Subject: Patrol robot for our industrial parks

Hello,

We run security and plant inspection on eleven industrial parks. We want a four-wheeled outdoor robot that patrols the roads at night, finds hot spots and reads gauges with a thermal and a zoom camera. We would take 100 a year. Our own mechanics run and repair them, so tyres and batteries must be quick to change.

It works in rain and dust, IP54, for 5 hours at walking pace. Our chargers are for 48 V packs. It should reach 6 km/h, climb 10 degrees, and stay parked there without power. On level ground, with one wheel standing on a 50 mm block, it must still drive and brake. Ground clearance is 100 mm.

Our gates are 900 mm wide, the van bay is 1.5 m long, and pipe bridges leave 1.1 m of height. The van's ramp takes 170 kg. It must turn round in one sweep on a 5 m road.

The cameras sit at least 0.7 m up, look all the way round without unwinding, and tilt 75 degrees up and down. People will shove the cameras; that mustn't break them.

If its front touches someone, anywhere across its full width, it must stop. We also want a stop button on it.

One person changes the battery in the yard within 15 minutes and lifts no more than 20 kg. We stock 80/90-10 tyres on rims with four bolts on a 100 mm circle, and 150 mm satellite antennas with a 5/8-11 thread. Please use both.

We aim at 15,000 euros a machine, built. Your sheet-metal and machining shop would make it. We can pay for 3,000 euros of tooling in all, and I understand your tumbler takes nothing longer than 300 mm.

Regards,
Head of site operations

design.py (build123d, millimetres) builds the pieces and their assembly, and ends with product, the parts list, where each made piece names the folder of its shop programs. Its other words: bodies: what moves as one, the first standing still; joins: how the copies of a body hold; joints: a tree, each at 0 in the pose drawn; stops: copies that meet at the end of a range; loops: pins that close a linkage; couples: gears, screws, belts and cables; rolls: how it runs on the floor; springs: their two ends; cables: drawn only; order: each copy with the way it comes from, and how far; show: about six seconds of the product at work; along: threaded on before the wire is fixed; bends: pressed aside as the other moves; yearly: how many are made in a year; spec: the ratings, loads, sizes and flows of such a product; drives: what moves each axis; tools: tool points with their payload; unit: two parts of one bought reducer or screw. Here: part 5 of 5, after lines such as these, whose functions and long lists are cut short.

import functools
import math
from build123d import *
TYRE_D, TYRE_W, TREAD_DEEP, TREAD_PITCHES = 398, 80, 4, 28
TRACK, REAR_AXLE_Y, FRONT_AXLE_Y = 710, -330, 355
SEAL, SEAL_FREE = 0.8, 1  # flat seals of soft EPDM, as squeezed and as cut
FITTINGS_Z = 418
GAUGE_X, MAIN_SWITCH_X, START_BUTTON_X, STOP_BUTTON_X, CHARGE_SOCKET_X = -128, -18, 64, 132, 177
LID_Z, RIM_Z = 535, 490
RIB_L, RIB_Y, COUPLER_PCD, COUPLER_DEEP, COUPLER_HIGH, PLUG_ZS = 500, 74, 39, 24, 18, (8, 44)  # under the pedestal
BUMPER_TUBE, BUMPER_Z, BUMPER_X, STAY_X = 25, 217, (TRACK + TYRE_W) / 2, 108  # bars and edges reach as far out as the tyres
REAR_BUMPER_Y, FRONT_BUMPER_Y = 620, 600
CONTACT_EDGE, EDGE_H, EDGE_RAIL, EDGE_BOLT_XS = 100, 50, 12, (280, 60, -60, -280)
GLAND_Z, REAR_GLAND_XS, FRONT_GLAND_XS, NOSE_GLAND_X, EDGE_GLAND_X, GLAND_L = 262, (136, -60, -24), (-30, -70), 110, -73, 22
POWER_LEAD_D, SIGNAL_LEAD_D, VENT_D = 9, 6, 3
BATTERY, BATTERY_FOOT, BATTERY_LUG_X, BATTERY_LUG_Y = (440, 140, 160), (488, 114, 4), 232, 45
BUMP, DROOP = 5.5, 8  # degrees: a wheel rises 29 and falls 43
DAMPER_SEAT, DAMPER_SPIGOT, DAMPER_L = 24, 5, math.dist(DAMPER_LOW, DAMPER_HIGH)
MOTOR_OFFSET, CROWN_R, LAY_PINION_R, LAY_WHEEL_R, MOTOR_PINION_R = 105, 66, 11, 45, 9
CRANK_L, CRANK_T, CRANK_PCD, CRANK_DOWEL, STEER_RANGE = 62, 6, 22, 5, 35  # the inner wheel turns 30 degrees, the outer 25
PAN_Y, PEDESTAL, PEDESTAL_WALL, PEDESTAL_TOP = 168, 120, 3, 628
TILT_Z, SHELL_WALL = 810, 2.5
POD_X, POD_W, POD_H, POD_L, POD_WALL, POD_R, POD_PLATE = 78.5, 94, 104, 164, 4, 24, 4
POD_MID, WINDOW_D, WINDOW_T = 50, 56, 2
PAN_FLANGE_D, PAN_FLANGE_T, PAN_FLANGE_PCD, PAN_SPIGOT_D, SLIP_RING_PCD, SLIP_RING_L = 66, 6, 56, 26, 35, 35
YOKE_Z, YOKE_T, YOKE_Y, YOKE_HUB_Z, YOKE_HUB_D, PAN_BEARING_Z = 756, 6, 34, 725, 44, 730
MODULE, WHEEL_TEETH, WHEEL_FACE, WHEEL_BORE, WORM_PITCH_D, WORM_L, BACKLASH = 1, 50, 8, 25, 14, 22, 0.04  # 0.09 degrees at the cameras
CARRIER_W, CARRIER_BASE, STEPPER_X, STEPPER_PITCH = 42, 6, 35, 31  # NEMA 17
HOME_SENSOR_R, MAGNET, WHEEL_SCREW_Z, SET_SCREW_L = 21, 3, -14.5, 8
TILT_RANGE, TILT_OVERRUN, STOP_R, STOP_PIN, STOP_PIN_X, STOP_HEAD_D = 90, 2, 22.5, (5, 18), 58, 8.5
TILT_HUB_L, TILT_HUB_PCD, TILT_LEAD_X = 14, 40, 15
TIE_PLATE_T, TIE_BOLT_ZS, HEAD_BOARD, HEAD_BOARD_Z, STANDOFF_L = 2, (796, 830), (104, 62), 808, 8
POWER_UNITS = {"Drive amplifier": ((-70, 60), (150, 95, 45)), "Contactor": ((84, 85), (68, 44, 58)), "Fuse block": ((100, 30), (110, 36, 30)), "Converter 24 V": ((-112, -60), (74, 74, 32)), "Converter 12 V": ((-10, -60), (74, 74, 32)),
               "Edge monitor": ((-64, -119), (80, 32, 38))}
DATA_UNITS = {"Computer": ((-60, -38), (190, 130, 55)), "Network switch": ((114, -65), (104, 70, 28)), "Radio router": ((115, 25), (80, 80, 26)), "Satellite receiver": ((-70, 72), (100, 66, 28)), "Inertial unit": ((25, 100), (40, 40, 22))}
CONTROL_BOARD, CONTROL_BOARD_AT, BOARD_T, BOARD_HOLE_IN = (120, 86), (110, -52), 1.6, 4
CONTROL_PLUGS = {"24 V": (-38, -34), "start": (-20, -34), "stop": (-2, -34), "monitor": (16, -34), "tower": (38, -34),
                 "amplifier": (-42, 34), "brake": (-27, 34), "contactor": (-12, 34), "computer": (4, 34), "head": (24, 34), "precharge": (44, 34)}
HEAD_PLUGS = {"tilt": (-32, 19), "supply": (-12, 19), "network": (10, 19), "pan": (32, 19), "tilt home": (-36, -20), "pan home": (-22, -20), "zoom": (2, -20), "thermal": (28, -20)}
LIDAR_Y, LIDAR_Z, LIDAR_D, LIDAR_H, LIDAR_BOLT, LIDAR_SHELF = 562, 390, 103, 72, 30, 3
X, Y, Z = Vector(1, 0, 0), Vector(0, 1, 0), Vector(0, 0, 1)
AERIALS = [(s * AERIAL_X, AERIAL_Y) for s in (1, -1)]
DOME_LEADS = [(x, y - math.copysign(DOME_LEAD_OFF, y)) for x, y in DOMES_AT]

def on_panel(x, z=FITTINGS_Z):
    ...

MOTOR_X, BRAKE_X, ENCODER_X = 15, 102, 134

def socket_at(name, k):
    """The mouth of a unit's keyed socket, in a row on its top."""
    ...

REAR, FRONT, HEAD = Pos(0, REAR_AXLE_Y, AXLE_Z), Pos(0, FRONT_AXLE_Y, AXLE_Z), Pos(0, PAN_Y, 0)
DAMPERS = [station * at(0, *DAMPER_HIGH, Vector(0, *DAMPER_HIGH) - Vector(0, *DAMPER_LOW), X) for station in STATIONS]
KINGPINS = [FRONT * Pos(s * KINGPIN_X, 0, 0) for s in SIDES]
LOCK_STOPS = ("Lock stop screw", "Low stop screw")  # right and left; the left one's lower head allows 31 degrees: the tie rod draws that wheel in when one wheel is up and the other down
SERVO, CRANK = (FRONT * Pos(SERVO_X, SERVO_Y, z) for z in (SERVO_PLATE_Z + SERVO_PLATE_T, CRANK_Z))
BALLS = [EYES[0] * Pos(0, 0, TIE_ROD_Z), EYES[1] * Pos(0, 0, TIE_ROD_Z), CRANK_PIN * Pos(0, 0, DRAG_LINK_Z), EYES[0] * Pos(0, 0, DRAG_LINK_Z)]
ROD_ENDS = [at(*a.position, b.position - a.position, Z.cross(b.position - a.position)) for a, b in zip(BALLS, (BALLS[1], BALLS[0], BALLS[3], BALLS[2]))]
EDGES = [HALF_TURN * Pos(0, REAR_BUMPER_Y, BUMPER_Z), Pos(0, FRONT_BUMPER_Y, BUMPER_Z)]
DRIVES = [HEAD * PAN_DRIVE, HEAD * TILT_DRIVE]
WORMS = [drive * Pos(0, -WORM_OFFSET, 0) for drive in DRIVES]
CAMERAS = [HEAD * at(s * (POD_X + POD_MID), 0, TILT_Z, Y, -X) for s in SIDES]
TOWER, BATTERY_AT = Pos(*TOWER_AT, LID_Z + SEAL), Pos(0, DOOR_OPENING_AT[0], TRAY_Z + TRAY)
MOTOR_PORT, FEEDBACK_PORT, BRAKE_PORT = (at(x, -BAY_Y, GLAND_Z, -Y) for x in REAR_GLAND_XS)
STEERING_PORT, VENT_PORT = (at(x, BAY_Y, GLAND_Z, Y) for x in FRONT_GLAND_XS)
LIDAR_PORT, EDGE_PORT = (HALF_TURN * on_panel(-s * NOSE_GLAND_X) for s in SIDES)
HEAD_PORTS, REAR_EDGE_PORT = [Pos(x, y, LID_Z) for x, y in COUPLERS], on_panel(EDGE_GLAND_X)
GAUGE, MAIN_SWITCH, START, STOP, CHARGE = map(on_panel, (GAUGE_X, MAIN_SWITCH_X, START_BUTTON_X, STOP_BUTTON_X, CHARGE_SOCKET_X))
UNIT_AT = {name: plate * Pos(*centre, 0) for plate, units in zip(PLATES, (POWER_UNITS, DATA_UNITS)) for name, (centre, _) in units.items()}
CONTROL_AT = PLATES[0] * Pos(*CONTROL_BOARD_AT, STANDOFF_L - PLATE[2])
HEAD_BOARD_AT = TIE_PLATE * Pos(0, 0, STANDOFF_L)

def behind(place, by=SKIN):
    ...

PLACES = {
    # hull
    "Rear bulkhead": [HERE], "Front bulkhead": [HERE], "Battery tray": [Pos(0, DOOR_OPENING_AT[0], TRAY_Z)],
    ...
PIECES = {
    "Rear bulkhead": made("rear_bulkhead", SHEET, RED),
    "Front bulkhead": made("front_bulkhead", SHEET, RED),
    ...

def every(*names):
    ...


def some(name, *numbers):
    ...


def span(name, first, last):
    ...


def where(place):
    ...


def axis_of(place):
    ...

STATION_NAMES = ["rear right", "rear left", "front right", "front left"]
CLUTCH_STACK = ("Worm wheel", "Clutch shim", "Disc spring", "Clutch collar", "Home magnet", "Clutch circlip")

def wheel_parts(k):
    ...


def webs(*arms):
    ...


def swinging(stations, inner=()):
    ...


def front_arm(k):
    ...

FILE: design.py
BODIES = {
    "hull": [],
    "rear axle": swinging([1, 2]) + every("Gear case", "Drive stator", "Parking brake", "Drive encoder", "Axle tube", "Axle flange", "Bearing housing", "Flange bolt", "Circlip", "Axle seal") + some("Wheel bearing outer", 1, 2),
    "differential": ["Differential-1"], "layshaft": ["Layshaft-1"], "drive rotor": ["Drive rotor-1"],
    "front right arm": front_arm(1) + every("Servo gusset", "Servo plate", "Steering servo", "Servo screw"), "front left arm": front_arm(2),
    "crank": every("Servo output", "Crank", "Crank screw") + ["Rod end ball-3", "Ball spacer-3", "Crank bolt-1", "Ball nut-3"],
    "right knuckle": ["Knuckle-1", "Right steering arm-1", "Long ball bolt-1", "Ball nut-1", "Drop spacer-1", "Front spacer-1"] + some("Ball spacer", 1, 4) + some("Rod end ball", 1, 4) + some("Kingpin bush", 1, 2)
    + span("Steering arm screw", 1, 4) + some("Wheel bearing inner", 3, 5) + some("Hub nut", 3, 7) + ["Hub washer-3"],
    "left knuckle": ["Knuckle-2", "Left steering arm-1", "Ball bolt-1", "Ball nut-2", "Drop spacer-2", "Ball spacer-2", "Front spacer-2", "Rod end ball-2"] + some("Kingpin bush", 3, 4)
    + span("Steering arm screw", 5, 8) + some("Wheel bearing inner", 4, 6) + some("Hub nut", 4, 8) + ["Hub washer-4"],
    "tie rod": ["Tie rod-1"] + some("Rod end", 1, 2) + some("Jam nut", 1, 2),
    "drag link": ["Drag link-1"] + some("Rod end", 3, 4) + some("Jam nut", 3, 4),
    "turning body": every("Yoke deck", "Yoke cheek", "Cheek screw", "Head bearing outer", "Pan seal", "Tilt seal", "Worm carrier", "Worm spacer", "Worm bearing outer", "Stepper", "Stepper screw", "Home sensor", "Tie plate",
                          "Head board", "Front shell", "Rear shell", "Shell screw", "Seam gasket", "Chin gasket", "Hub gasket", "Cheek gasket", "Head vent", "Tie screw", "Stop screw", "Dowel")
    + span("Screw M4", 4, 7) + span("Standoff", 5, 8) + span("Board screw", 5, 8),
    "cameras": every("Tilt shaft", "Tilt hub", "Hub screw", "Camera housing", "Window plate", "Rear plate", "Card plate", "Card cover", "Germanium window", "Glass window", "Thermal camera", "Zoom camera", "Camera screw",
                     "Hood", "Hood spacer", "Hood top spacer", "Hood screw", "Plate screw", "Plate gasket", "Card gasket", "Tilt O-ring", "Stop pin") + span("Set screw", 2, 4)
    + [f"{name}-2" for name in ("Clutch sleeve", *CLUTCH_STACK)] + span("Drive pin", 2, 4) + some("Head bearing inner", 3, 4) + some("Cover screw", 5, 6),
}
for k, name in enumerate(STATION_NAMES, 1):
    BODIES |= {f"{name} damper": [f"Damper body-{k}"], f"{name} damper rod": [f"Damper rod-{k}", f"Damper eye-{k}", f"Bump rubber-{k}"]}
    driven = [f"{piece}-{k}" for piece in ("Half shaft", "Side gear", "Rear hub", "Wheel bearing inner", "Hub washer")] + some("Key", k, k + 2) + some("Hub nut", k, k + 4)
    BODIES[f"{name} wheel"] = wheel_parts(k) + (driven if k < 3 else [f"Front hub-{k - 2}"] + some("Wheel bearing outer", k, k + 2))
for k, name in enumerate(("pan", "tilt"), 1):
    BODIES[f"{name} worm"] = [f"{piece}-{k}" for piece in ("Worm", "Stepper rotor", "Worm set screw")] + some("Worm bearing inner", 2 * k - 1, 2 * k)


def joined(how, *pairs):
    """Each pair is one copy and a list of copies, or two lists that go one to one."""
    return [[a, b, how] for ones, others in pairs for a, b in (zip(ones, others) if isinstance(ones, list) else ((ones, other) for other in others))]


def twice(copies, times=2):
    return [copy for copy in copies for _ in range(times)]


# MIG fillets on the frame and axles; TIG stitches on the sheet, its outside corners ground flush.
# Seam sealer closes the sheet's seams between the stitches, and a thread-locking sealant every screw that has no lock nut; neither is drawn
JOINS = joined(
    "weld", ("Rear bulkhead-1", some("Upright", 2, 4) + ["Tub-1", "Cross member-3"] + every("Front bulkhead", "Right side", "Left side")),
    ("Front bulkhead-1", some("Upright", 1, 3) + ["Tub-2", "Cross member-4"] + every("Right side", "Left side")), (some("Cage rail", 1, 1, 2, 2, 3, 3, 4, 4), every("Upright") * 2), (every("Rail"), some("Upright", 2, 4, 1, 3)),
    (some("Cross member", 1, 1, 2, 2), some("Cage rail", 1, 2, 1, 2)), (twice(span("Cross member", 3, 6)), every("Rail") * 2), ("Battery tray-1", some("Cage rail", 1, 2)),
    (twice(some("Cross member", 5, 6)), every("Bumper post")), (twice(every("Rail")), every("Damper lug")), (twice(some("Cage rail", 1, 2, 1, 2)), every("Hanger plate")),
    ("Cross member-2", every("Inner hanger plate")), (["Rear bulkhead-1"] * 4 + ["Front bulkhead-1"] * 8, every("Hanger plate", "Inner hanger plate")),
    (twice(every("Pivot boss")), every("Hanger plate", "Inner hanger plate")), *[(plate, webs(k // 2 + 1)) for k, plate in enumerate(every("Arm plate", "Inner arm plate"))],
    ("Tub-1", some("Rail", 1, 2) + some("Cross member", 3, 5) + every("Rear panel", "Rear corner", "Right side", "Left side")),
    ("Tub-2", some("Rail", 3, 4) + some("Cross member", 4, 6) + every("Nose panel", "Front corner", "Right side", "Left side")),
    ("Rear panel-1", every("Rear corner", "Stop visor")), ("Nose panel-1", every("Front corner")), (every("Right side", "Left side") * 2, every("Rear corner", "Front corner")),
    (every("Right corner box", "Left corner box"), every("Rear corner")), ("Rim frame-1", every("Rear panel", "Nose panel", "Right side", "Left side", "Rear corner", "Front corner")),
    ("Bumper bar-1", every("Rear stay")), (twice(every("Bumper bar")), every("Bumper cap")), ("Bumper bar-2", every("Front stay")), (every("Rear stay", "Front stay"), some("Stay foot", 1, 2, 4, 3)),
    (every("Axle tube") * 2, every("Axle flange", "Bearing housing")), (twice(every("Axle tube", "Front beam")), every("Arm plate")),
    (twice(every("Front beam")), every("Inner arm plate")), (every("Front beam") * 2, every("Kingpin fork", "Beam cap")), ("Front beam-1", every("Servo gusset")),
    ("Servo plate-1", every("Servo gusset")), ("Lid-1", every("Lid rim", "Stalk boss", "Stalk doubler", "Lid rib")), (every("Stalk boss"), every("Stalk doubler")),
    ("Pedestal-1", ["Pedestal foot-1"]), ("Mount plate-1", ["Mount spigot-1"]),
) + joined(
    "press", (twice(every("Right side", "Left side"), 4) + ["Lid-1"] * 3, every("Blind nut M4")), ("Nose panel-1", every("Blind nut M5")), ("Lid-1", every("Blind nut M6")), ("Rim frame-1", every("Clinch nut M5")),
    (["Battery tray-1"] * 4 + ["Mount spigot-1"] * 2, every("Clinch nut M6")), ("Tilt shaft-1", ["Stop pin-1"]), (twice(every("Power plate", "Tie plate"), 4), every("Standoff")), (every("Pivot boss"), every("Pivot bush")),
    (every("Bearing housing"), every("Axle seal")), (twice(every("Knuckle")), every("Kingpin bush")),
    (every("Front hub") * 2, span("Wheel bearing outer", 3, 6)), (every("Yoke deck", "Yoke cheek"), every("Pan seal", "Tilt seal")),
    (["Yoke deck-1"] * 2 + every("Yoke cheek"), every("Head bearing outer")), (twice(["Yoke deck-1"] + some("Yoke cheek", 2, 1, 2)), every("Dowel")), (every("Clutch collar", "Tilt hub"), every("Drive pin")),
) + joined(
    "glue", (every("Window plate"), every("Germanium window", "Glass window")), (every("Clutch collar"), every("Home magnet")), ("Head boot-2", ["Head boot-1", "Head flange-1"]),
    (every("Right side", "Left side"), every("Door gasket")), (every("Yoke cheek"), every("Cheek gasket")), ("Rear shell-1", ["Head vent-1"]),
    ("Front shell-1", every("Seam gasket", "Chin gasket")), ("Yoke deck-1", ["Hub gasket-1"]),
) + joined("snap", ("Rear panel-1", ["Battery gauge-1"]), (every("Bearing housing", "Clutch sleeve"), every("Circlip", "Clutch circlip")), (every("Rear hub", "Front hub"), every("Hub cap")))


def hinge(name, on, moves, place, axis=None, **more):
    return {"name": name, "type": "hinge", "on": on, "moves": moves, "at": where(place), "axis": list(axis or axis_of(place))} | more


JOINTS = [
    hinge("rear swing", "hull", "rear axle", PLACES["Pivot boss"][0], -X, range=[-DROOP, BUMP]),
    *[hinge(f"{name} swing", "hull", f"{name} arm", boss, X, range=[-DROOP, BUMP]) for name, boss in zip(STATION_NAMES[2:], PLACES["Pivot boss"][2:])],
    hinge("differential", "rear axle", "differential", REAR, X), hinge("layshaft", "rear axle", "layshaft", PLACES["Layshaft"][0]), hinge("drive rotor", "rear axle", "drive rotor", PLACES["Drive rotor"][0]),
    hinge("steer", "front right arm", "crank", SERVO, range=[-STEER_RANGE, STEER_RANGE]),
    hinge("right kingpin", "front right arm", "right knuckle", KINGPINS[0]), hinge("left kingpin", "front left arm", "left knuckle", KINGPINS[1]),
    hinge("drag link", "crank", "drag link", BALLS[2]), hinge("tie rod", "right knuckle", "tie rod", BALLS[0], type="ball"),
    hinge("pan", "hull", "turning body", DRIVES[0], range=[-180, 180]),  # the slip ring lets it turn on without end
    hinge("tilt", "turning body", "cameras", DRIVES[1], range=[-TILT_RANGE, TILT_RANGE]),  # the stop pin meets its screws 2 degrees further on
    hinge("pan worm", "turning body", "pan worm", PLACES["Worm"][0]), hinge("tilt worm", "turning body", "tilt worm", PLACES["Worm"][1]),
]
LOOPS = [{"between": ["drag link", "right knuckle"], "at": where(BALLS[3]), "axis": [0, 0, 1]}, {"between": ["tie rod", "left knuckle"], "at": where(BALLS[1]), "type": "ball"}]
SPRINGS = []
for k, (name, damper, carrier) in enumerate(zip(STATION_NAMES, DAMPERS, ("rear axle", "rear axle", "right knuckle", "left knuckle"))):
    JOINTS += [hinge(f"{name} wheel", carrier, f"{name} wheel", PLACES["Tyre"][k], X), hinge(f"{name} damper", "hull", f"{name} damper", damper, X),
               {"name": f"{name} stroke", "type": "slide", "on": f"{name} damper", "moves": f"{name} damper rod", "at": where(damper), "axis": axis_of(damper)}]
    LOOPS.append({"between": [f"{name} damper rod", "rear axle" if k < 2 else f"{name} arm"], "at": where(damper * Pos(0, 0, -DAMPER_L)), "axis": [1, 0, 0]})
    SPRINGS.append({"copy": f"Road spring-{k + 1}", "from": [f"{name} damper rod", where(PLACES["Road spring"][k])], "to": [f"{name} damper", where(damper * Pos(0, 0, -DAMPER_SEAT))]})


def put(copies, way=None, travel=60, **more):
    return {"put": [copies] if isinstance(copies, str) else copies} | ({"from": [round(v, 6) for v in way], "travel": travel} if way else {}) | more


def along(copies, travel=40, sign=1):
    """Each copy goes in along its own z; those that share a direction go in one step."""
    steps = {}
    for copy in copies:
        name, _, number = copy.rpartition("-")
        steps.setdefault(tuple(sign * v + 0.0 for v in axis_of(PLACES[name][int(number) - 1])), []).append(copy)
    return [put(together, way, travel) for way, together in steps.items()]


def singly(copies, travel=40):
    return [step for copy in copies for step in along([copy], travel)]


def clinched(panel, nuts, way, travel=60):
    return [group(panel, put(f"{panel}-1"), along(nuts)), put(f"@{panel}", way, travel)]


def group(name, *steps):
    return {"group": name, "steps": [one for step in steps for one in (step if isinstance(step, list) else [step])]}


def bearing(name, k):
    return [f"{name} inner-{k}", f"{name} outer-{k}"]


def bumper_steps(k, bar, stays, way):
    pair = (2 * k - 1, 2 * k)
    return [group(f"bumper {k}", bar, along(some("Bumper cap", *pair)), put(every(stays), -way), put(some("Stay foot", *pair), -way)),
            put(f"@bumper {k}", way), *along(span("Bumper bolt", 4 * k - 3, 4 * k), 50), *along(span("Crush sleeve", 4 * k - 3, 4 * k)), *along(span("Bumper nut", 4 * k - 3, 4 * k), 15)]


def half_axle(k, out):
    return group(f"half axle {k}", put(f"Axle tube-{k}"), put(some("Arm plate", 2 * k - 1, 2 * k), out, 150), put(webs(k), Z), put(f"Axle flange-{k}", -out), put(f"Bearing housing-{k}", out),
                 put(bearing("Wheel bearing", k), out, 70), put(f"Circlip-{k}", out), put(f"Axle seal-{k}", out),
                 group(f"half shaft {k}", put(f"Half shaft-{k}"), put(f"Key-{k}", Y)), put(f"@half shaft {k}", -out, 400), put(f"Key-{k + 2}", Y, 10), put(f"Rear hub-{k}", out, 80),
                 put(f"Hub washer-{k}", out, 25), put(f"Hub nut-{k}", out, 25), put(f"Hub nut-{k + 4}", out, 25))


def front_arm_steps(k, out, arm):
    return [put(f"Beam cap-{k}", -out), put(some("Arm plate", 2 * k + 3, 2 * k + 4), out, 150), put(webs(k + 2, k + 4), Z), put(f"Kingpin fork-{k}", out), put(every(LOCK_STOPS[k - 1]), Y),
            group(f"knuckle {k}", put(f"Knuckle-{k}"), along(some("Kingpin bush", 2 * k - 1, 2 * k)), put(arm, Y), put(span("Steering arm screw", 4 * k - 3, 4 * k), Y, 20)),
            put(f"@knuckle {k}", out), put(f"Kingpin-{k}", Z, 80), put(f"Kingpin washer-{k}", -Z, 25), put(f"Kingpin nut-{k}", -Z, 20),
            group(f"front hub {k}", put(f"Front hub-{k}"), put(bearing("Wheel bearing", k + 2), -out), put(f"Front spacer-{k}", out), put(bearing("Wheel bearing", k + 4), out)),
            put(f"@front hub {k}", out), put(f"Hub washer-{k + 2}", out, 25), put(f"Hub nut-{k + 2}", out, 25), put(f"Hub nut-{k + 6}", out, 25)]


def link_group(name, first):
    ends = [(k, axis_of(ROD_ENDS[k - 1] * Rot(180, 0, 0))) for k in (first, first + 1)]
    return group(name, put(f"{name}-1"), [put(copies, way, 30) for k, way in ends for copies in (f"Jam nut-{k}", [f"Rod end-{k}", f"Rod end ball-{k}"])])


def worm_unit(k):
    return group(f"worm unit {k}", put(f"Worm carrier-{k}"), group(f"worm {k}", put(f"Worm-{k}"), put(bearing("Worm bearing", 2 * k - 1), -Y), put(bearing("Worm bearing", 2 * k), Y)),
                 put(f"@worm {k}", Y, 70), put(f"Worm spacer-{k}", Y, 20), put([f"Stepper-{k}", f"Stepper rotor-{k}"], Y, 30), along(span("Stepper screw", 4 * k - 3, 4 * k), 16), along([f"Worm set screw-{k}"], 10))


def clutch(k):
    """Stacked on the bench; a hand press holds the spring down while the circlip goes in."""
    return group(f"clutch {k}", put(f"Clutch sleeve-{k}"), [put(f"{name}-{k}", axis_of(behind(DRIVES[k - 1], 0)), 35) for name in CLUTCH_STACK])


def pod_steps(k, out, camera_name, window, back):
    return [group(f"housing {k}", put(f"Camera housing-{k}"), group(f"hub {k}", put(f"Tilt hub-{k}"), put(f"Drive pin-{k + 2}", Y, 12)), put(f"@hub {k}", -Y, 120), along(span("Hub screw", 4 * k - 3, 4 * k))),
            put(f"Tilt O-ring-{k}", out, 20), put(f"@housing {k}", out), put(f"Set screw-{k + 2}", -Y, 12), put(camera_name, Y, 160), put(some("Camera screw", 2 * k - 1, 2 * k), -Z, 28),
            put(f"Plate gasket-{2 * k - 1}", Y), put(f"Window plate-{k}", Y), put(window, Y), put(f"Plate gasket-{2 * k}", -Y), put(back, -Y),
            *along(span("Plate screw", 4 * k - 3, 4 * k) + span("Plate screw", 4 * k + 5, 4 * k + 8)),
            put(some("Hood spacer", 2 * k - 1, 2 * k), out), put(some("Hood top spacer", 2 * k - 1, 2 * k), Z), put(f"Hood-{k}", out, 120), *along(span("Hood screw", 4 * k - 3, 4 * k))]


def strut_steps(k):
    return [group(f"strut {k}", put([f"Damper body-{k}", f"Damper rod-{k}"]), along([f"Bump rubber-{k}"], 40, -1), along([f"Road spring-{k}"], 100, -1), along([f"Damper eye-{k}"], 30, -1)), put(f"@strut {k}", -Z)]


def hanging(stations, inner=()):
    return along(some("Pivot bolt", *stations, *inner) + some("Lower damper bolt", *stations), 76) + singly(some("Pivot nut", *stations, *inner) + [f"Damper nut-{k + 4}" for k in stations], 18)


ORDER = [
    # frame and body, welded in a jig
    put("Rear bulkhead-1"), put("Front bulkhead-1", Y), put(every("Upright"), Z, 300), put(some("Cage rail", 1, 2), Z, 300), put(some("Cross member", 1, 2), Z, 300),
    *clinched("Battery tray", span("Clinch nut M6", 1, 4), Z, 300), put(some("Cage rail", 3, 4), Z),
    put(some("Rail", 1, 2), -Y), put(some("Rail", 3, 4), Y), put(span("Cross member", 3, 6), Z, 200), put(every("Bumper post"), -Z), put(every("Hanger plate", "Inner hanger plate", "Damper lug"), -Z), *along(every("Pivot boss"), 50),
    put(every("Tub"), Z, 200), put("Rear panel-1", -Y), put("Stop visor-1", -Y), *clinched("Nose panel", every("Blind nut M5"), Y),
    put(every("Rear corner"), -Y, 120), put(every("Front corner"), Y, 120),
    *clinched("Right side", span("Blind nut M4", 1, 4), X), *clinched("Left side", span("Blind nut M4", 5, 8), -X), put(every("Right corner box", "Left corner box"), -Y),
    *clinched("Rim frame", every("Clinch nut M5"), Z),
    # equipment
    put(span("Buffer", 1, 8), Z, 200), *along(every("Floor seal"), 12), *along(every("Floor screw"), 12),
    *singly(span("Gland seal", 1, 8), 20), *singly(every("Power gland", "Signal gland", "Vent"), 20), *singly(span("Gland nut", 1, 6) + some("Gland nut", 8), 12),
    put("Gland nut-7", path=[[0, 60, 0], [0, 0, 200]]),  # down through the hatch, then back onto the rear edge's gland
    group("power plate", put("Power plate-1"), put(span("Standoff", 1, 4), -Z, 12), put(every(*POWER_UNITS), Z), put(span("Unit screw", 1, 14), Z, 70), put("Control board-1", Z), put(span("Board screw", 1, 4), Z)),
    group("data plate", put("Data plate-1"), put(every(*DATA_UNITS), Z), put(span("Unit screw", 15, 26), Z, 70)),
    put(["@power plate"], Z, 200), put(["@data plate"], Z, 200), put(span("Buffer screw", 1, 8), Z),
    put(every("Gauge seal", "Seal 22", "Seal 16", "Seal 12"), -Y), put(every("Battery gauge", "Main switch", "Start button", "Charge socket"), -Y), put(every("Stop button", "Stop mushroom"), -Y),
    put(every("Nut M22", "Nut M16", "Nut M12"), Y, 50), put("Charge cap-1", -Y),
    put("Lidar bracket-1", Y, 150), *along(span("Bracket screw", 1, 4)), put("Lidar-1", Y, 150), *along(some("Bracket screw", 5, 6), 12),
    put("Battery-1", X, 600), put(every("Battery screw"), Z, 20),
    *bumper_steps(1, put("Bumper bar-1"), "Rear stay", -Y), *bumper_steps(2, put("Bumper bar-2"), "Front stay", Y),
    put("Contact edge-1", -Y), put("Contact edge-2", Y), *along(every("Edge bolt"), 36),
    # suspension and axles
    *[put([f"Pivot bush-{k}", f"Pivot sleeve-{k}"], axis_of(place)) for k, place in enumerate(PLACES["Pivot bush"], 1)],
    *[step for k in range(1, 5) for step in strut_steps(k)], *along(every("Upper damper bolt"), 50), *along(span("Damper nut", 1, 4), 14),
    group("rear axle", put(every("Gear case", "Differential", "Side gear", "Layshaft", "Drive stator", "Drive rotor", "Parking brake", "Drive encoder")),
          half_axle(1, X), put("@half axle 1", X), half_axle(2, -X), put("@half axle 2", -X), singly(every("Flange bolt"), 22)),
    put("@rear axle", -Z, 200), *hanging((1, 2)),
    group("right arm", put("Front beam-1"), put(some("Inner arm plate", 1, 2) + every("Servo gusset"), -X, 130), put("Servo plate-1", Z), front_arm_steps(1, X, "Right steering arm-1"),
          put(every("Steering servo", "Servo output"), Z), put(every("Servo screw"), Z), put("Crank-1", path=[[0, 0, -6], [0, 80, 0]]), put(every("Crank screw"), -Z),
          put("Ball spacer-3", -Z), put("Ball spacer-4", Z, 10), link_group("Drag link", 3), put("@Drag link", Y), put(["Long ball bolt-1", "Crank bolt-1"], Z, 67), put("Ball nut-3", -Z, 20)),
    group("left arm", put("Front beam-2"), put(some("Inner arm plate", 3, 4), X, 130), front_arm_steps(2, -X, "Left steering arm-1"), put("Ball bolt-1", Z, 45)),
    put("@right arm", -Z, 200), *hanging([3], [5]), put("@left arm", -Z, 200), *hanging([4], [6]),
    put(every("Drop spacer"), -Z), link_group("Tie rod", 1), put("@Tie rod", -Z), put(some("Ball spacer", 1, 2), -Z), put(some("Ball nut", 1, 2), -Z, 15),
    *[put([f"Tyre-{k}", f"Rim-{k}"], axis_of(PLACES["Tyre"][k - 1]), 100) for k in range(1, 5)], *along(every("Wheel bolt")), *along(every("Hub cap")),
    put("Door gasket-1", X), put("Door gasket-2", -X), *along(every("Door stop")), put("Door-1", X), put("Door-2", -X), *along(every("Door screw")),
    # lid
    group("lid", put("Lid-1"), along(span("Blind nut M4", 9, 11) + every("Blind nut M6")), put(every("Stalk doubler", "Lid rib"), -Z), put(every("Stalk boss"), Z), put("Lid rim-1", -Z),
          put(every("SMA seal", "Tower seal") + span("Gland seal", 9, 11), Z), put(every("Aerial", "SMA bulkhead", "Coupler", "Network coupler"), Z, 30), put(every("SMA nut") + span("Gland nut", 9, 11), -Z), put(every("Stalk"), Z), put(every("Dome"), Z),
          put(every("Signal tower", "Green lens", "Amber lens", "Red lens"), Z), put(every("Tower screw"), Z, 15)),
    put("Lid gasket-1", Z, 80), put(every("Lid stop"), Z), put("@lid", Z, 100),
    put(span("Lid screw", 1, 5) + span("Lid screw", 7, 16) + some("Lid screw", 18), Z), put(some("Lid screw", 6, 17), path=[[0, 0, 20], [-200, 0, 0]]),  # two go in from the side, under the domes
    group("pedestal", put("Pedestal foot-1"), put("Pedestal-1", Z)), put("@pedestal", Z), put(every("Foot screw"), Z),
    # the camera head is built on the bench, from the pan shaft outward
    group("head", put("Pan shaft-1"),
          group("deck", put("Yoke deck-1"), put(some("Dowel", 1, 2), Z), put(bearing("Head bearing", 1), -Z), put("Pan seal-1", -Z), put("Hub gasket-1", -Z), put("Pan spacer-1", Z),
                put(bearing("Head bearing", 2), Z), put("Home sensor-1", Z)),
          put("@deck", Z, 80), clutch(1), put("@clutch 1", Z), put("Drive pin-1", Y), put("Pan nut-1", Z), put("Set screw-1", -Y), worm_unit(1), put("@worm unit 1", X), put(some("Screw M4", 4, 5), Z),
          group("tilt axis", put("Yoke cheek-2"), put(some("Dowel", 3, 4), X), put(some("Dowel", 7, 8), -Z), put(bearing("Head bearing", 4), X), put("Tilt seal-2", -X), put("Home sensor-2", X),
                group("tilt shaft", put("Tilt shaft-1"), put("Stop pin-1", Z), clutch(2), put("@clutch 2", -X, 80), put("Drive pin-2", Y), put("Set screw-2", -Y)), put("@tilt shaft", X, 120),
                worm_unit(2), put("@worm unit 2", -Z), put(some("Screw M4", 6, 7), X),
                group("right cheek", put("Yoke cheek-1"), put(some("Dowel", 5, 6), -Z), put(bearing("Head bearing", 3), -X), put("Tilt seal-1", X), put(every("Stop screw"), -X)), put("@right cheek", X)),
          put("@tilt axis", Z, 100), put(every("Cheek screw"), -Z),
          group("head base", put("Head base-1"), along(["Service gasket-1"]), along(["Service cover-1"]), along(span("Cover screw", 1, 4))),
          put("@head base", -Z), put(every("Pan screw"), -Z), put("Slip ring-1", -Z), put(span("Screw M4", 1, 3), -Z),
          group("head flange", put("Head flange-1"), put(span("Buffer", 9, 12), -Z), put(span("Wave washer", 5, 8), Z), put(every("Head screw"), Z)),
          put("@head flange", -Z), put(every("Base screw"), -Z), put("Head boot-2", -Z), put("Head boot-1", -Z),
          group("mount", put("Mount plate-1"), clinched("Mount spigot", some("Clinch nut M6", 5, 6), -Z)), put("@mount", -Z), put(span("Wave washer", 1, 4), -Z), put(span("Buffer screw", 9, 12), -Z),
          group("head board", put("Tie plate-1"), put(span("Standoff", 5, 8), Y, 12), put("Head board-1", -Y), put(span("Board screw", 5, 8), -Y)), put("@head board", -Y), put(every("Tie screw"), -Y),
          along(every("Cheek gasket")), group("front shell", put("Front shell-1"), put(every("Seam gasket", "Chin gasket"), -Y)), put("@front shell", Y, 120),
          put("Rear shell-1", -Y, 120), along(every("Shell screw", "Head vent")),
          pod_steps(1, X, "Thermal camera-1", "Germanium window-1", "Rear plate-1"), pod_steps(2, -X, "Zoom camera-1", "Glass window-1", "Card plate-1"),
          put("Card gasket-1", -Y), put("Card cover-1", -Y), along(some("Cover screw", 5, 6))),
    # its three leads are plugged in through the open pedestal while it hangs 170 above its seat
    put(every("Head plug"), Z, 100), put("@head", Z, 170), *along(every("Pedestal screw")),
]


def run(body, d, *corners):
    """Points and directions along a cable that is tied to one body, bent to 3.6 diameters at each corner."""
    corners = [Vector(c) for c in corners]
    ways = [(b - a).normalized() for a, b in zip(corners, corners[1:])]
    stations = [(corners[0], ways[0])]
    for corner, before, after in zip(corners[1:], ways, ways[1:]):
        half = math.radians(before.get_angle(after) / 2)
        back, crown = 3.6 * d * math.tan(half), 3.6 * d * (1 / math.cos(half) - 1)
        stations += [(corner - before * back, before), (corner + (after - before).normalized() * crown, (before + after).normalized()), (corner + after * back, after)]
    return [[body, [round(v, 2) for v in point], [round(v, 4) for v in way]] for point, way in stations + [(corners[-1], ways[-1])]]


def cable(d, *runs, finish="black rubber"):
    """Each run is a body and its corners; between two runs the cable hangs free."""
    return {"d": d, "finish": finish, "through": [station for body, *corners in runs for station in run(body, d, *corners)]}


def point(place, *local):
    return (place * Pos(*local)).position


def socket(name, k):
    return point(UNIT_AT[name], *socket_at(name, k))


def level(p, z):
    return Vector(Vector(p).X, Vector(p).Y, z)


def arch(d, a, b, z, *via, finish="black rubber"):
    """From one upright socket to another, at height z."""
    return cable(d, ("hull", a, *[level(p, z) for p in (a, *via, b)], b), finish=finish)


def to_panel(d, a, x, deep, *via, finish="black rubber"):
    end = point(on_panel(x), 0, 0, SEAL - deep)
    return cable(d, ("hull", a, *[level(p, FITTINGS_Z) for p in (a, *via, end + Y * 5 * d)], end), finish=finish)


def through_gland(port, d, a, z, *via, out=GLAND_L + 3):
    """Down the battery bay and out through its wall."""
    inside = point(port, 0, 0, -10 - 3.6 * d)
    return "hull", a, *[level(p, z) for p in (a, *via, inside)], inside, point(port, 0, 0, out)


def in_head(x, y, z):
    return point(HEAD, x, y, z)


def up_pedestal(port, finish):
    """From a plug on the lid to the slip ring, with a loop that lets the head rise 170."""
    out, top = level(port.position - HEAD.position, 0).normalized(), point(port, 0, 0, SEAL + PLUG_ZS[1])
    loop = [in_head(*level(out.rotate(Axis.Z, turn) * r, z)) for r, turn, z in ((48, 25, 596), (48, 25, 544), (48, 70, 544), (48, 70, 618), (5, 70, 618), (5, 70, SLIP_RING.position.Z - SLIP_RING_L))]
    return cable(4, ("hull", top, level(top, 596), *loop), finish=finish)


def to_head_board(name, z):
    """Past the board's edge at height z, and back into a socket."""
    x, y = HEAD_PLUGS[name]
    return in_head(x, -66, z), in_head(x, -66, HEAD_BOARD_Z + y), point(HEAD_BOARD_AT, x, y, BOARD_T)


PLUG = {name: point(CONTROL_AT, *p, BOARD_T) for name, p in CONTROL_PLUGS.items()}
MOTOR, POWER, DATA = PLACES["Drive stator"][0], "orange rubber", "blue rubber"
BOX_X = (MOTOR_X + BRAKE_X) / 2

BATTERY_OUT, BATTERY_IN = (point(BATTERY_AT, BATTERY[0] / 2 + 16, y, 130) for y in (-14, 14))
SLIP_RING = PLACES["Slip ring"][0]
SMA_Z, COUPLER_ENDS = LID_Z + SEAL - 10, [point(port, 0, 0, SEAL - COUPLER_DEEP) for port in HEAD_PORTS]
REAR_EDGE_LEAD, EDGE_LEAD = (point(edge, -x, 0, BUMPER_TUBE / 2 + SIGNAL_LEAD_D) for edge, x in zip(EDGES, (EDGE_GLAND_X, NOSE_GLAND_X)))  # into the back of each rail, where no bump reaches it

# Supply rails
#   48 V, 60 A: battery > 63 A fuse > main switch > fuse block, 2 x 6 mm2 for 125 C; the charge socket goes to the battery's charge port (5 A)
#   48 V drives, 24 A, 57 A peak: fuse block > contactor > drive amplifier (motor 20 A, 47 A peak) > steering servo (4 A, 10 A peak)
#   24 V, 10 A: converter > control board (5 A fuse) > signal tower, edge monitor, and through the slip ring the head board's logic (0.5 A)
#   24 V armed, 2.4 A: 24 V > stop button > latching relay > soft start > through the slip ring the pan and tilt drivers (1.3 A)
#   24 V safe, 1 A: 24 V armed > the edge monitor's first contacts for both edges, in series, or the back-off relay > contactor coil and brake
#   12 V, 10 A: converter > computer and network switch, which feeds router and lidar; the head board makes 12 V for the cameras
# Motors, sensors and buttons
#   drive motor: amplifier, 3 x 2.5 mm2; its encoder: the amplifier's feedback input, one screened cable
#   brake (24 V 0.8 A): the control board's brake output, by a lead of its own
#   contactor: the control board first charges the drives through 33 ohms, by a fused lead across the main contact, and reads there if that has welded
#   steering servo and its encoder: its own driver, 48 V and CAN in one cable from the amplifier
#   pan and tilt steppers with encoders, home sensors: the head board's two drivers and its inputs
#   stop button: drops the latching relay, which cuts all four drives and lets the brake fall in; only the start button sets it again
#   contact edges: the edge monitor, which trips on a press, a crushed lead or a broken one, and has contacts for each edge; the first drops contactor and brake, the second the amplifier's enable toward that edge
#   backing off: a tripped edge's break contact, in series with the other edge's third contact, feeds the back-off relay, by which the controller frees brake and drives; the robot can then only move away from that edge, and with both pressed not at all
#   computer, zoom camera, thermal camera, router, lidar: a port of the network switch each; satellite receiver and inertial unit: computer (USB); aerials and domes: coaxial leads
CABLES = [
    cable(10, ("hull", BATTERY_OUT, BATTERY_OUT + X * 46, level(BATTERY_OUT + X * 46, 468), (127, -110, 468), level(socket("Fuse block", 4), 468), socket("Fuse block", 4)), finish=POWER),
    cable(5, ("hull", BATTERY_IN, BATTERY_IN + X * 30, level(BATTERY_IN + X * 30, 454), (CHARGE_SOCKET_X, -60, 454), (CHARGE_SOCKET_X, -390, 454), (CHARGE_SOCKET_X, -440, FITTINGS_Z),
              point(CHARGE, 0, 0, SEAL - 18)), finish=POWER),
    to_panel(POWER_LEAD_D, socket("Fuse block", 2), MAIN_SWITCH_X, 42, finish=POWER),
    arch(9, socket("Fuse block", 5), socket("Contactor", 1), 444, finish=POWER), arch(9, socket("Contactor", 0), socket("Drive amplifier", 5), 446, finish=POWER),
    arch(5, socket("Fuse block", 0), socket("Converter 24 V", 1), 404, (20, -335), finish=POWER), arch(5, socket("Fuse block", 1), socket("Converter 12 V", 0), 432, finish=POWER),
    cable(3, ("hull", socket("Fuse block", 3), level(socket("Fuse block", 3), 440), (GAUGE_X, -400, 440), (GAUGE_X, -440, FITTINGS_Z), point(GAUGE, 0, 0, SEAL - 20))),
    arch(5, socket("Converter 24 V", 0), PLUG["24 V"], 403, (-90, -405), (30, -405), finish=POWER),
    to_panel(3, PLUG["start"], START_BUTTON_X, 33), to_panel(4, PLUG["stop"], STOP_BUTTON_X, 44), arch(3, PLUG["contactor"], socket("Contactor", 2), 482), arch(3, PLUG["precharge"], socket("Contactor", 3), 430, (160, -250)),
    cable(SIGNAL_LEAD_D, ("hull", socket("Edge monitor", 0), *[level(p, 466) for p in (socket("Edge monitor", 0), (-160, -330), (-160, 390), point(EDGE_PORT, 0, 0, -40))], point(EDGE_PORT, 0, 0, -40),
                          point(EDGE_PORT, 0, 0, 48), level(point(EDGE_PORT, 0, 0, 48), EDGE_LEAD.Z), EDGE_LEAD)),
    cable(SIGNAL_LEAD_D, ("hull", socket("Edge monitor", 1), level(socket("Edge monitor", 1), FITTINGS_Z), point(REAR_EDGE_PORT, 0, 0, 48),
                          level(point(REAR_EDGE_PORT, 0, 0, 48), REAR_EDGE_LEAD.Z), REAR_EDGE_LEAD)),
    arch(3, socket("Edge monitor", 2), socket("Drive amplifier", 3), 416), arch(5, socket("Edge monitor", 3), PLUG["monitor"], 444, (60, -425)),
    arch(4, PLUG["amplifier"], socket("Drive amplifier", 4), 456, finish=DATA), arch(4, PLUG["computer"], socket("Computer", 4), 490, finish=DATA),
    arch(5, socket("Converter 12 V", 1), socket("Computer", 3), 478, finish=POWER), arch(4, socket("Converter 12 V", 2), socket("Network switch", 0), 498, finish=POWER),
    # axles
    cable(POWER_LEAD_D, through_gland(MOTOR_PORT, POWER_LEAD_D, socket("Drive amplifier", 2), 432, (-40, -170), out=45) + tuple(point(MOTOR_PORT, 0, 18, out) for out in (100, 120)),
          ("rear axle", *[point(MOTOR, u, 53, x) for u, x in ((-66, 103), (-66, 68), (-18, 68))]), finish=POWER),
    cable(SIGNAL_LEAD_D, through_gland(FEEDBACK_PORT, SIGNAL_LEAD_D, socket("Drive amplifier", 1), 420, (-90, -150), out=40), ("rear axle", point(MOTOR, 20, 53, BOX_X - 16), point(MOTOR, 18, 53, BOX_X - 16))),
    cable(SIGNAL_LEAD_D, through_gland(BRAKE_PORT, SIGNAL_LEAD_D, PLUG["brake"], 466, (28, -250)), ("rear axle", point(MOTOR, 20, 53, BOX_X + 18), point(MOTOR, 18, 53, BOX_X + 18))),
    cable(3, ("rear axle", *[point(MOTOR, -12, y, x) for y, x in ((42, BRAKE_X + 14), (55, BRAKE_X + 14), (55, BOX_X + 32))])),
    cable(3, ("rear axle", *[point(MOTOR, u, y, x) for u, y, x in ((-12, 22, ENCODER_X + 6), (-24, 62, ENCODER_X + 6), (-34, 60, BOX_X), (-18, 56, BOX_X))])),
    cable(POWER_LEAD_D, through_gland(STEERING_PORT, POWER_LEAD_D, socket("Drive amplifier", 0), 440, (-106, 0)),
          ("front right arm", point(SERVO, 0, -80, 30), point(SERVO, 0, -59, 30)), finish=POWER),
    # data
    arch(5, socket("Computer", 2), socket("Network switch", 1), 452, (20, 235), finish=DATA), arch(5, socket("Network switch", 4), socket("Radio router", 0), 402, finish=DATA),
    arch(4, socket("Computer", 0), socket("Satellite receiver", 1), 424), arch(4, socket("Computer", 1), socket("Inertial unit", 0), 432),
    cable(SIGNAL_LEAD_D, ("hull", socket("Network switch", 5), level(socket("Network switch", 5), FITTINGS_Z), point(LIDAR_PORT, 0, 0, -60), point(LIDAR_PORT, 0, 0, 66),
                          (74, LIDAR_Y, LIDAR_Z + 10), (LIDAR_D / 2, LIDAR_Y, LIDAR_Z + 10)), finish=DATA),
    # lid: each lead has a loop that lies loose over the equipment, so that the lid lifts 400 and a hand reaches the plugs
    arch(5, PLUG["tower"], point(TOWER, 0, 0, 20), 486, (185, -335), (185, -150), (240, -150), (240, -335)),
    arch(3, socket("Radio router", 2), level(AERIALS[0], SMA_Z), 470, (133, 420), (230, 420), (230, 60)),
    arch(3, socket("Radio router", 1), level(AERIALS[1], SMA_Z), 504, (115, 380), (-120, 380), (-120, 60)),
    arch(3, socket("Satellite receiver", 2), level(DOME_LEADS[0], SMA_Z), 497, (-52, 440), (-140, 440), (-140, -338)),
    arch(3, socket("Satellite receiver", 0), level(DOME_LEADS[1], SMA_Z), 486, (-180, 150), (-230, 150), (-230, 330)),
    arch(5, PLUG["head"], COUPLER_ENDS[0], 484, (134, -60), (-90, -60), (-90, PAN_Y)),
    arch(5, socket("Network switch", 2), COUPLER_ENDS[1], 462, (105, -20), (50, -20), (50, 100), finish=DATA),
    arch(5, socket("Network switch", 3), COUPLER_ENDS[2], 470, (135, 10), (80, 10), (80, 150), finish=DATA),
    *[cable(4, ("hull", level(p, LID_Z + SEAL + 18), level(p, LID_Z + 36), point(dome, 0, 36, -24), point(dome, 0, 36, -6))) for p, dome in zip(DOME_LEADS, PLACES["Dome"])],
    # head: supply, safe supply and CAN in one lead and each camera's link in its own, up to the slip ring and on from its rotor
    *[up_pedestal(port, finish) for port, finish in zip(HEAD_PORTS, ("black rubber", DATA, DATA))],
    *[cable(3, ("turning body", point(SLIP_RING, x, 0, 9), in_head(x, 0, 795.5), in_head(x, -24, 795.5), in_head(x, -29, 830), in_head(HEAD_PLUGS[name][0], -29, 851), *to_head_board(name, 851))) for name, x in (("supply", -2), ("network", 2))],
    *[cable(3, ("turning body", point(worm, STEPPER_X + 28, *side), level(point(worm, STEPPER_X + 28, *side), 851), *to_head_board(name, 851))) for name, worm, side in zip(("pan", "tilt"), WORMS, ((0, 21.15), (21.15, 0)))],
    cable(2, ("turning body", in_head(-HOME_SENSOR_R, -2.5, YOKE_Z + 6), in_head(-HOME_SENSOR_R, -40, YOKE_Z + 6), *to_head_board("pan home", YOKE_Z + 9))),
    cable(2, ("turning body", in_head(-52, -2.5, TILT_Z + HOME_SENSOR_R), in_head(-52, -25, TILT_Z + HOME_SENSOR_R), in_head(-52, -25, YOKE_Z + 48), in_head(-46, -29.5, YOKE_Z + 32), in_head(-40, -29.5, YOKE_Z + 8),
              *to_head_board("tilt home", YOKE_Z + 9))),
    *[cable(3, ("cameras", in_head(s * (POD_X + POD_MID - half), 0, TILT_Z), in_head(TILT_LEAD_X + s * 5, 0, TILT_Z), in_head(TILT_LEAD_X + s * 5, 0, TILT_Z + 12)),  # a loop in the front shell takes up the tilt
            ("turning body", *[in_head(TILT_LEAD_X + s * 5, y, z) for y, z in ((48, 832), (62, 832), (62, 854))], *to_head_board(name, 854))) for name, s, half in (("thermal", 1, 22), ("zoom", -1, 25))],
]

product = {
    "name": "Four-wheeled outdoor inspection robot",
    "yearly": 100,
    "pieces": PIECES, "bodies": BODIES, "joins": JOINS, "joints": JOINTS, "loops": LOOPS, "springs": SPRINGS, "cables": CABLES, "order": ORDER,
    "stops": [{"joint": f"{end} swing", "at": swing, "between": [f"Damper rod-{k}", f"Damper body-{k}"]} for end, k in (("rear", 1), ("front right", 3), ("front left", 4)) for swing in (BUMP, -DROOP)],
    "bends": [list(pair) for pair in zip(every("Bump rubber"), every("Damper body"))],
    "couples": [
        *[{"follows": f"{name} wheel", "drive": "differential", "ratio": 1, "between": [f"Side gear-{k}", "Differential-1"], "unit": True} for k, name in enumerate(STATION_NAMES[:2], 1)],  # as when it runs straight: in a bend the bevel gears let the wheels differ
        {"follows": "layshaft", "drive": "differential", "ratio": -CROWN_R / LAY_PINION_R, "between": ["Layshaft-1", "Differential-1"], "unit": True},
        {"follows": "drive rotor", "drive": "layshaft", "ratio": -LAY_WHEEL_R / MOTOR_PINION_R, "between": ["Drive rotor-1", "Layshaft-1"], "unit": True},
        {"follows": "pan worm", "drive": "pan", "ratio": WHEEL_TEETH, "between": ["Worm-1", "Worm wheel-1"]},
        {"follows": "tilt worm", "drive": "tilt", "ratio": -WHEEL_TEETH, "between": ["Worm-2", "Worm wheel-2"]},
    ],
    "rolls": {"along": [0, 1, 0], "wheels": [[f"{name} wheel", f"Tyre-{k}"] for k, name in enumerate(STATION_NAMES, 1)], "driven_by": "rear right wheel"},
    # Rear axle: 2.55 N m x 30 x 0.9. Steering: 0.64 N m x 50 x 0.88. Head: half of 0.26 N m x 50 x 0.45; the worms lock themselves, and their clutches slip at 7 N m.
    "drives": [
        {"joint": "differential", "by": ["Drive stator-1", "Drive rotor-1"], "rated": 68, "peak": 170, "speed": 600, "brake": True},
        {"joint": "steer", "by": ["Steering servo-1", "Servo output-1"], "rated": 28, "peak": 60, "speed": 60},
        {"joint": "pan", "by": ["Stepper-1", "Stepper rotor-1"], "rated": 3, "peak": 5, "speed": 60},
        {"joint": "tilt", "by": ["Stepper-2", "Stepper rotor-2"], "rated": 3, "peak": 5, "speed": 40},
    ],
    "tools": [{"on": "Zoom camera-1", "at": where(CAMERAS[1] * Pos(0, 0, POD_L / 2)), "payload_kg": 0}],  # the head carries its two cameras and nothing else
    "show": [
        {"move": {"differential": -180}, "seconds": 1.5},
        {"move": {"steer": STEER_RANGE, "pan": -120}, "seconds": 1.5},
        {"move": {"steer": -STEER_RANGE, "pan": 90, "tilt": 50}, "seconds": 2},
        {"move": {"steer": 0, "pan": 0, "tilt": -25}, "seconds": 1.2},
        {"move": {"differential": -300, "tilt": 0}, "seconds": 1},
    ],
    "spec": {"grams": 151000, "size": [TRACK + TYRE_W, REAR_BUMPER_Y + FRONT_BUMPER_Y + 2 * CONTACT_EDGE, None], "volts": 48, "ip": 54, "run_hours": 5},
}
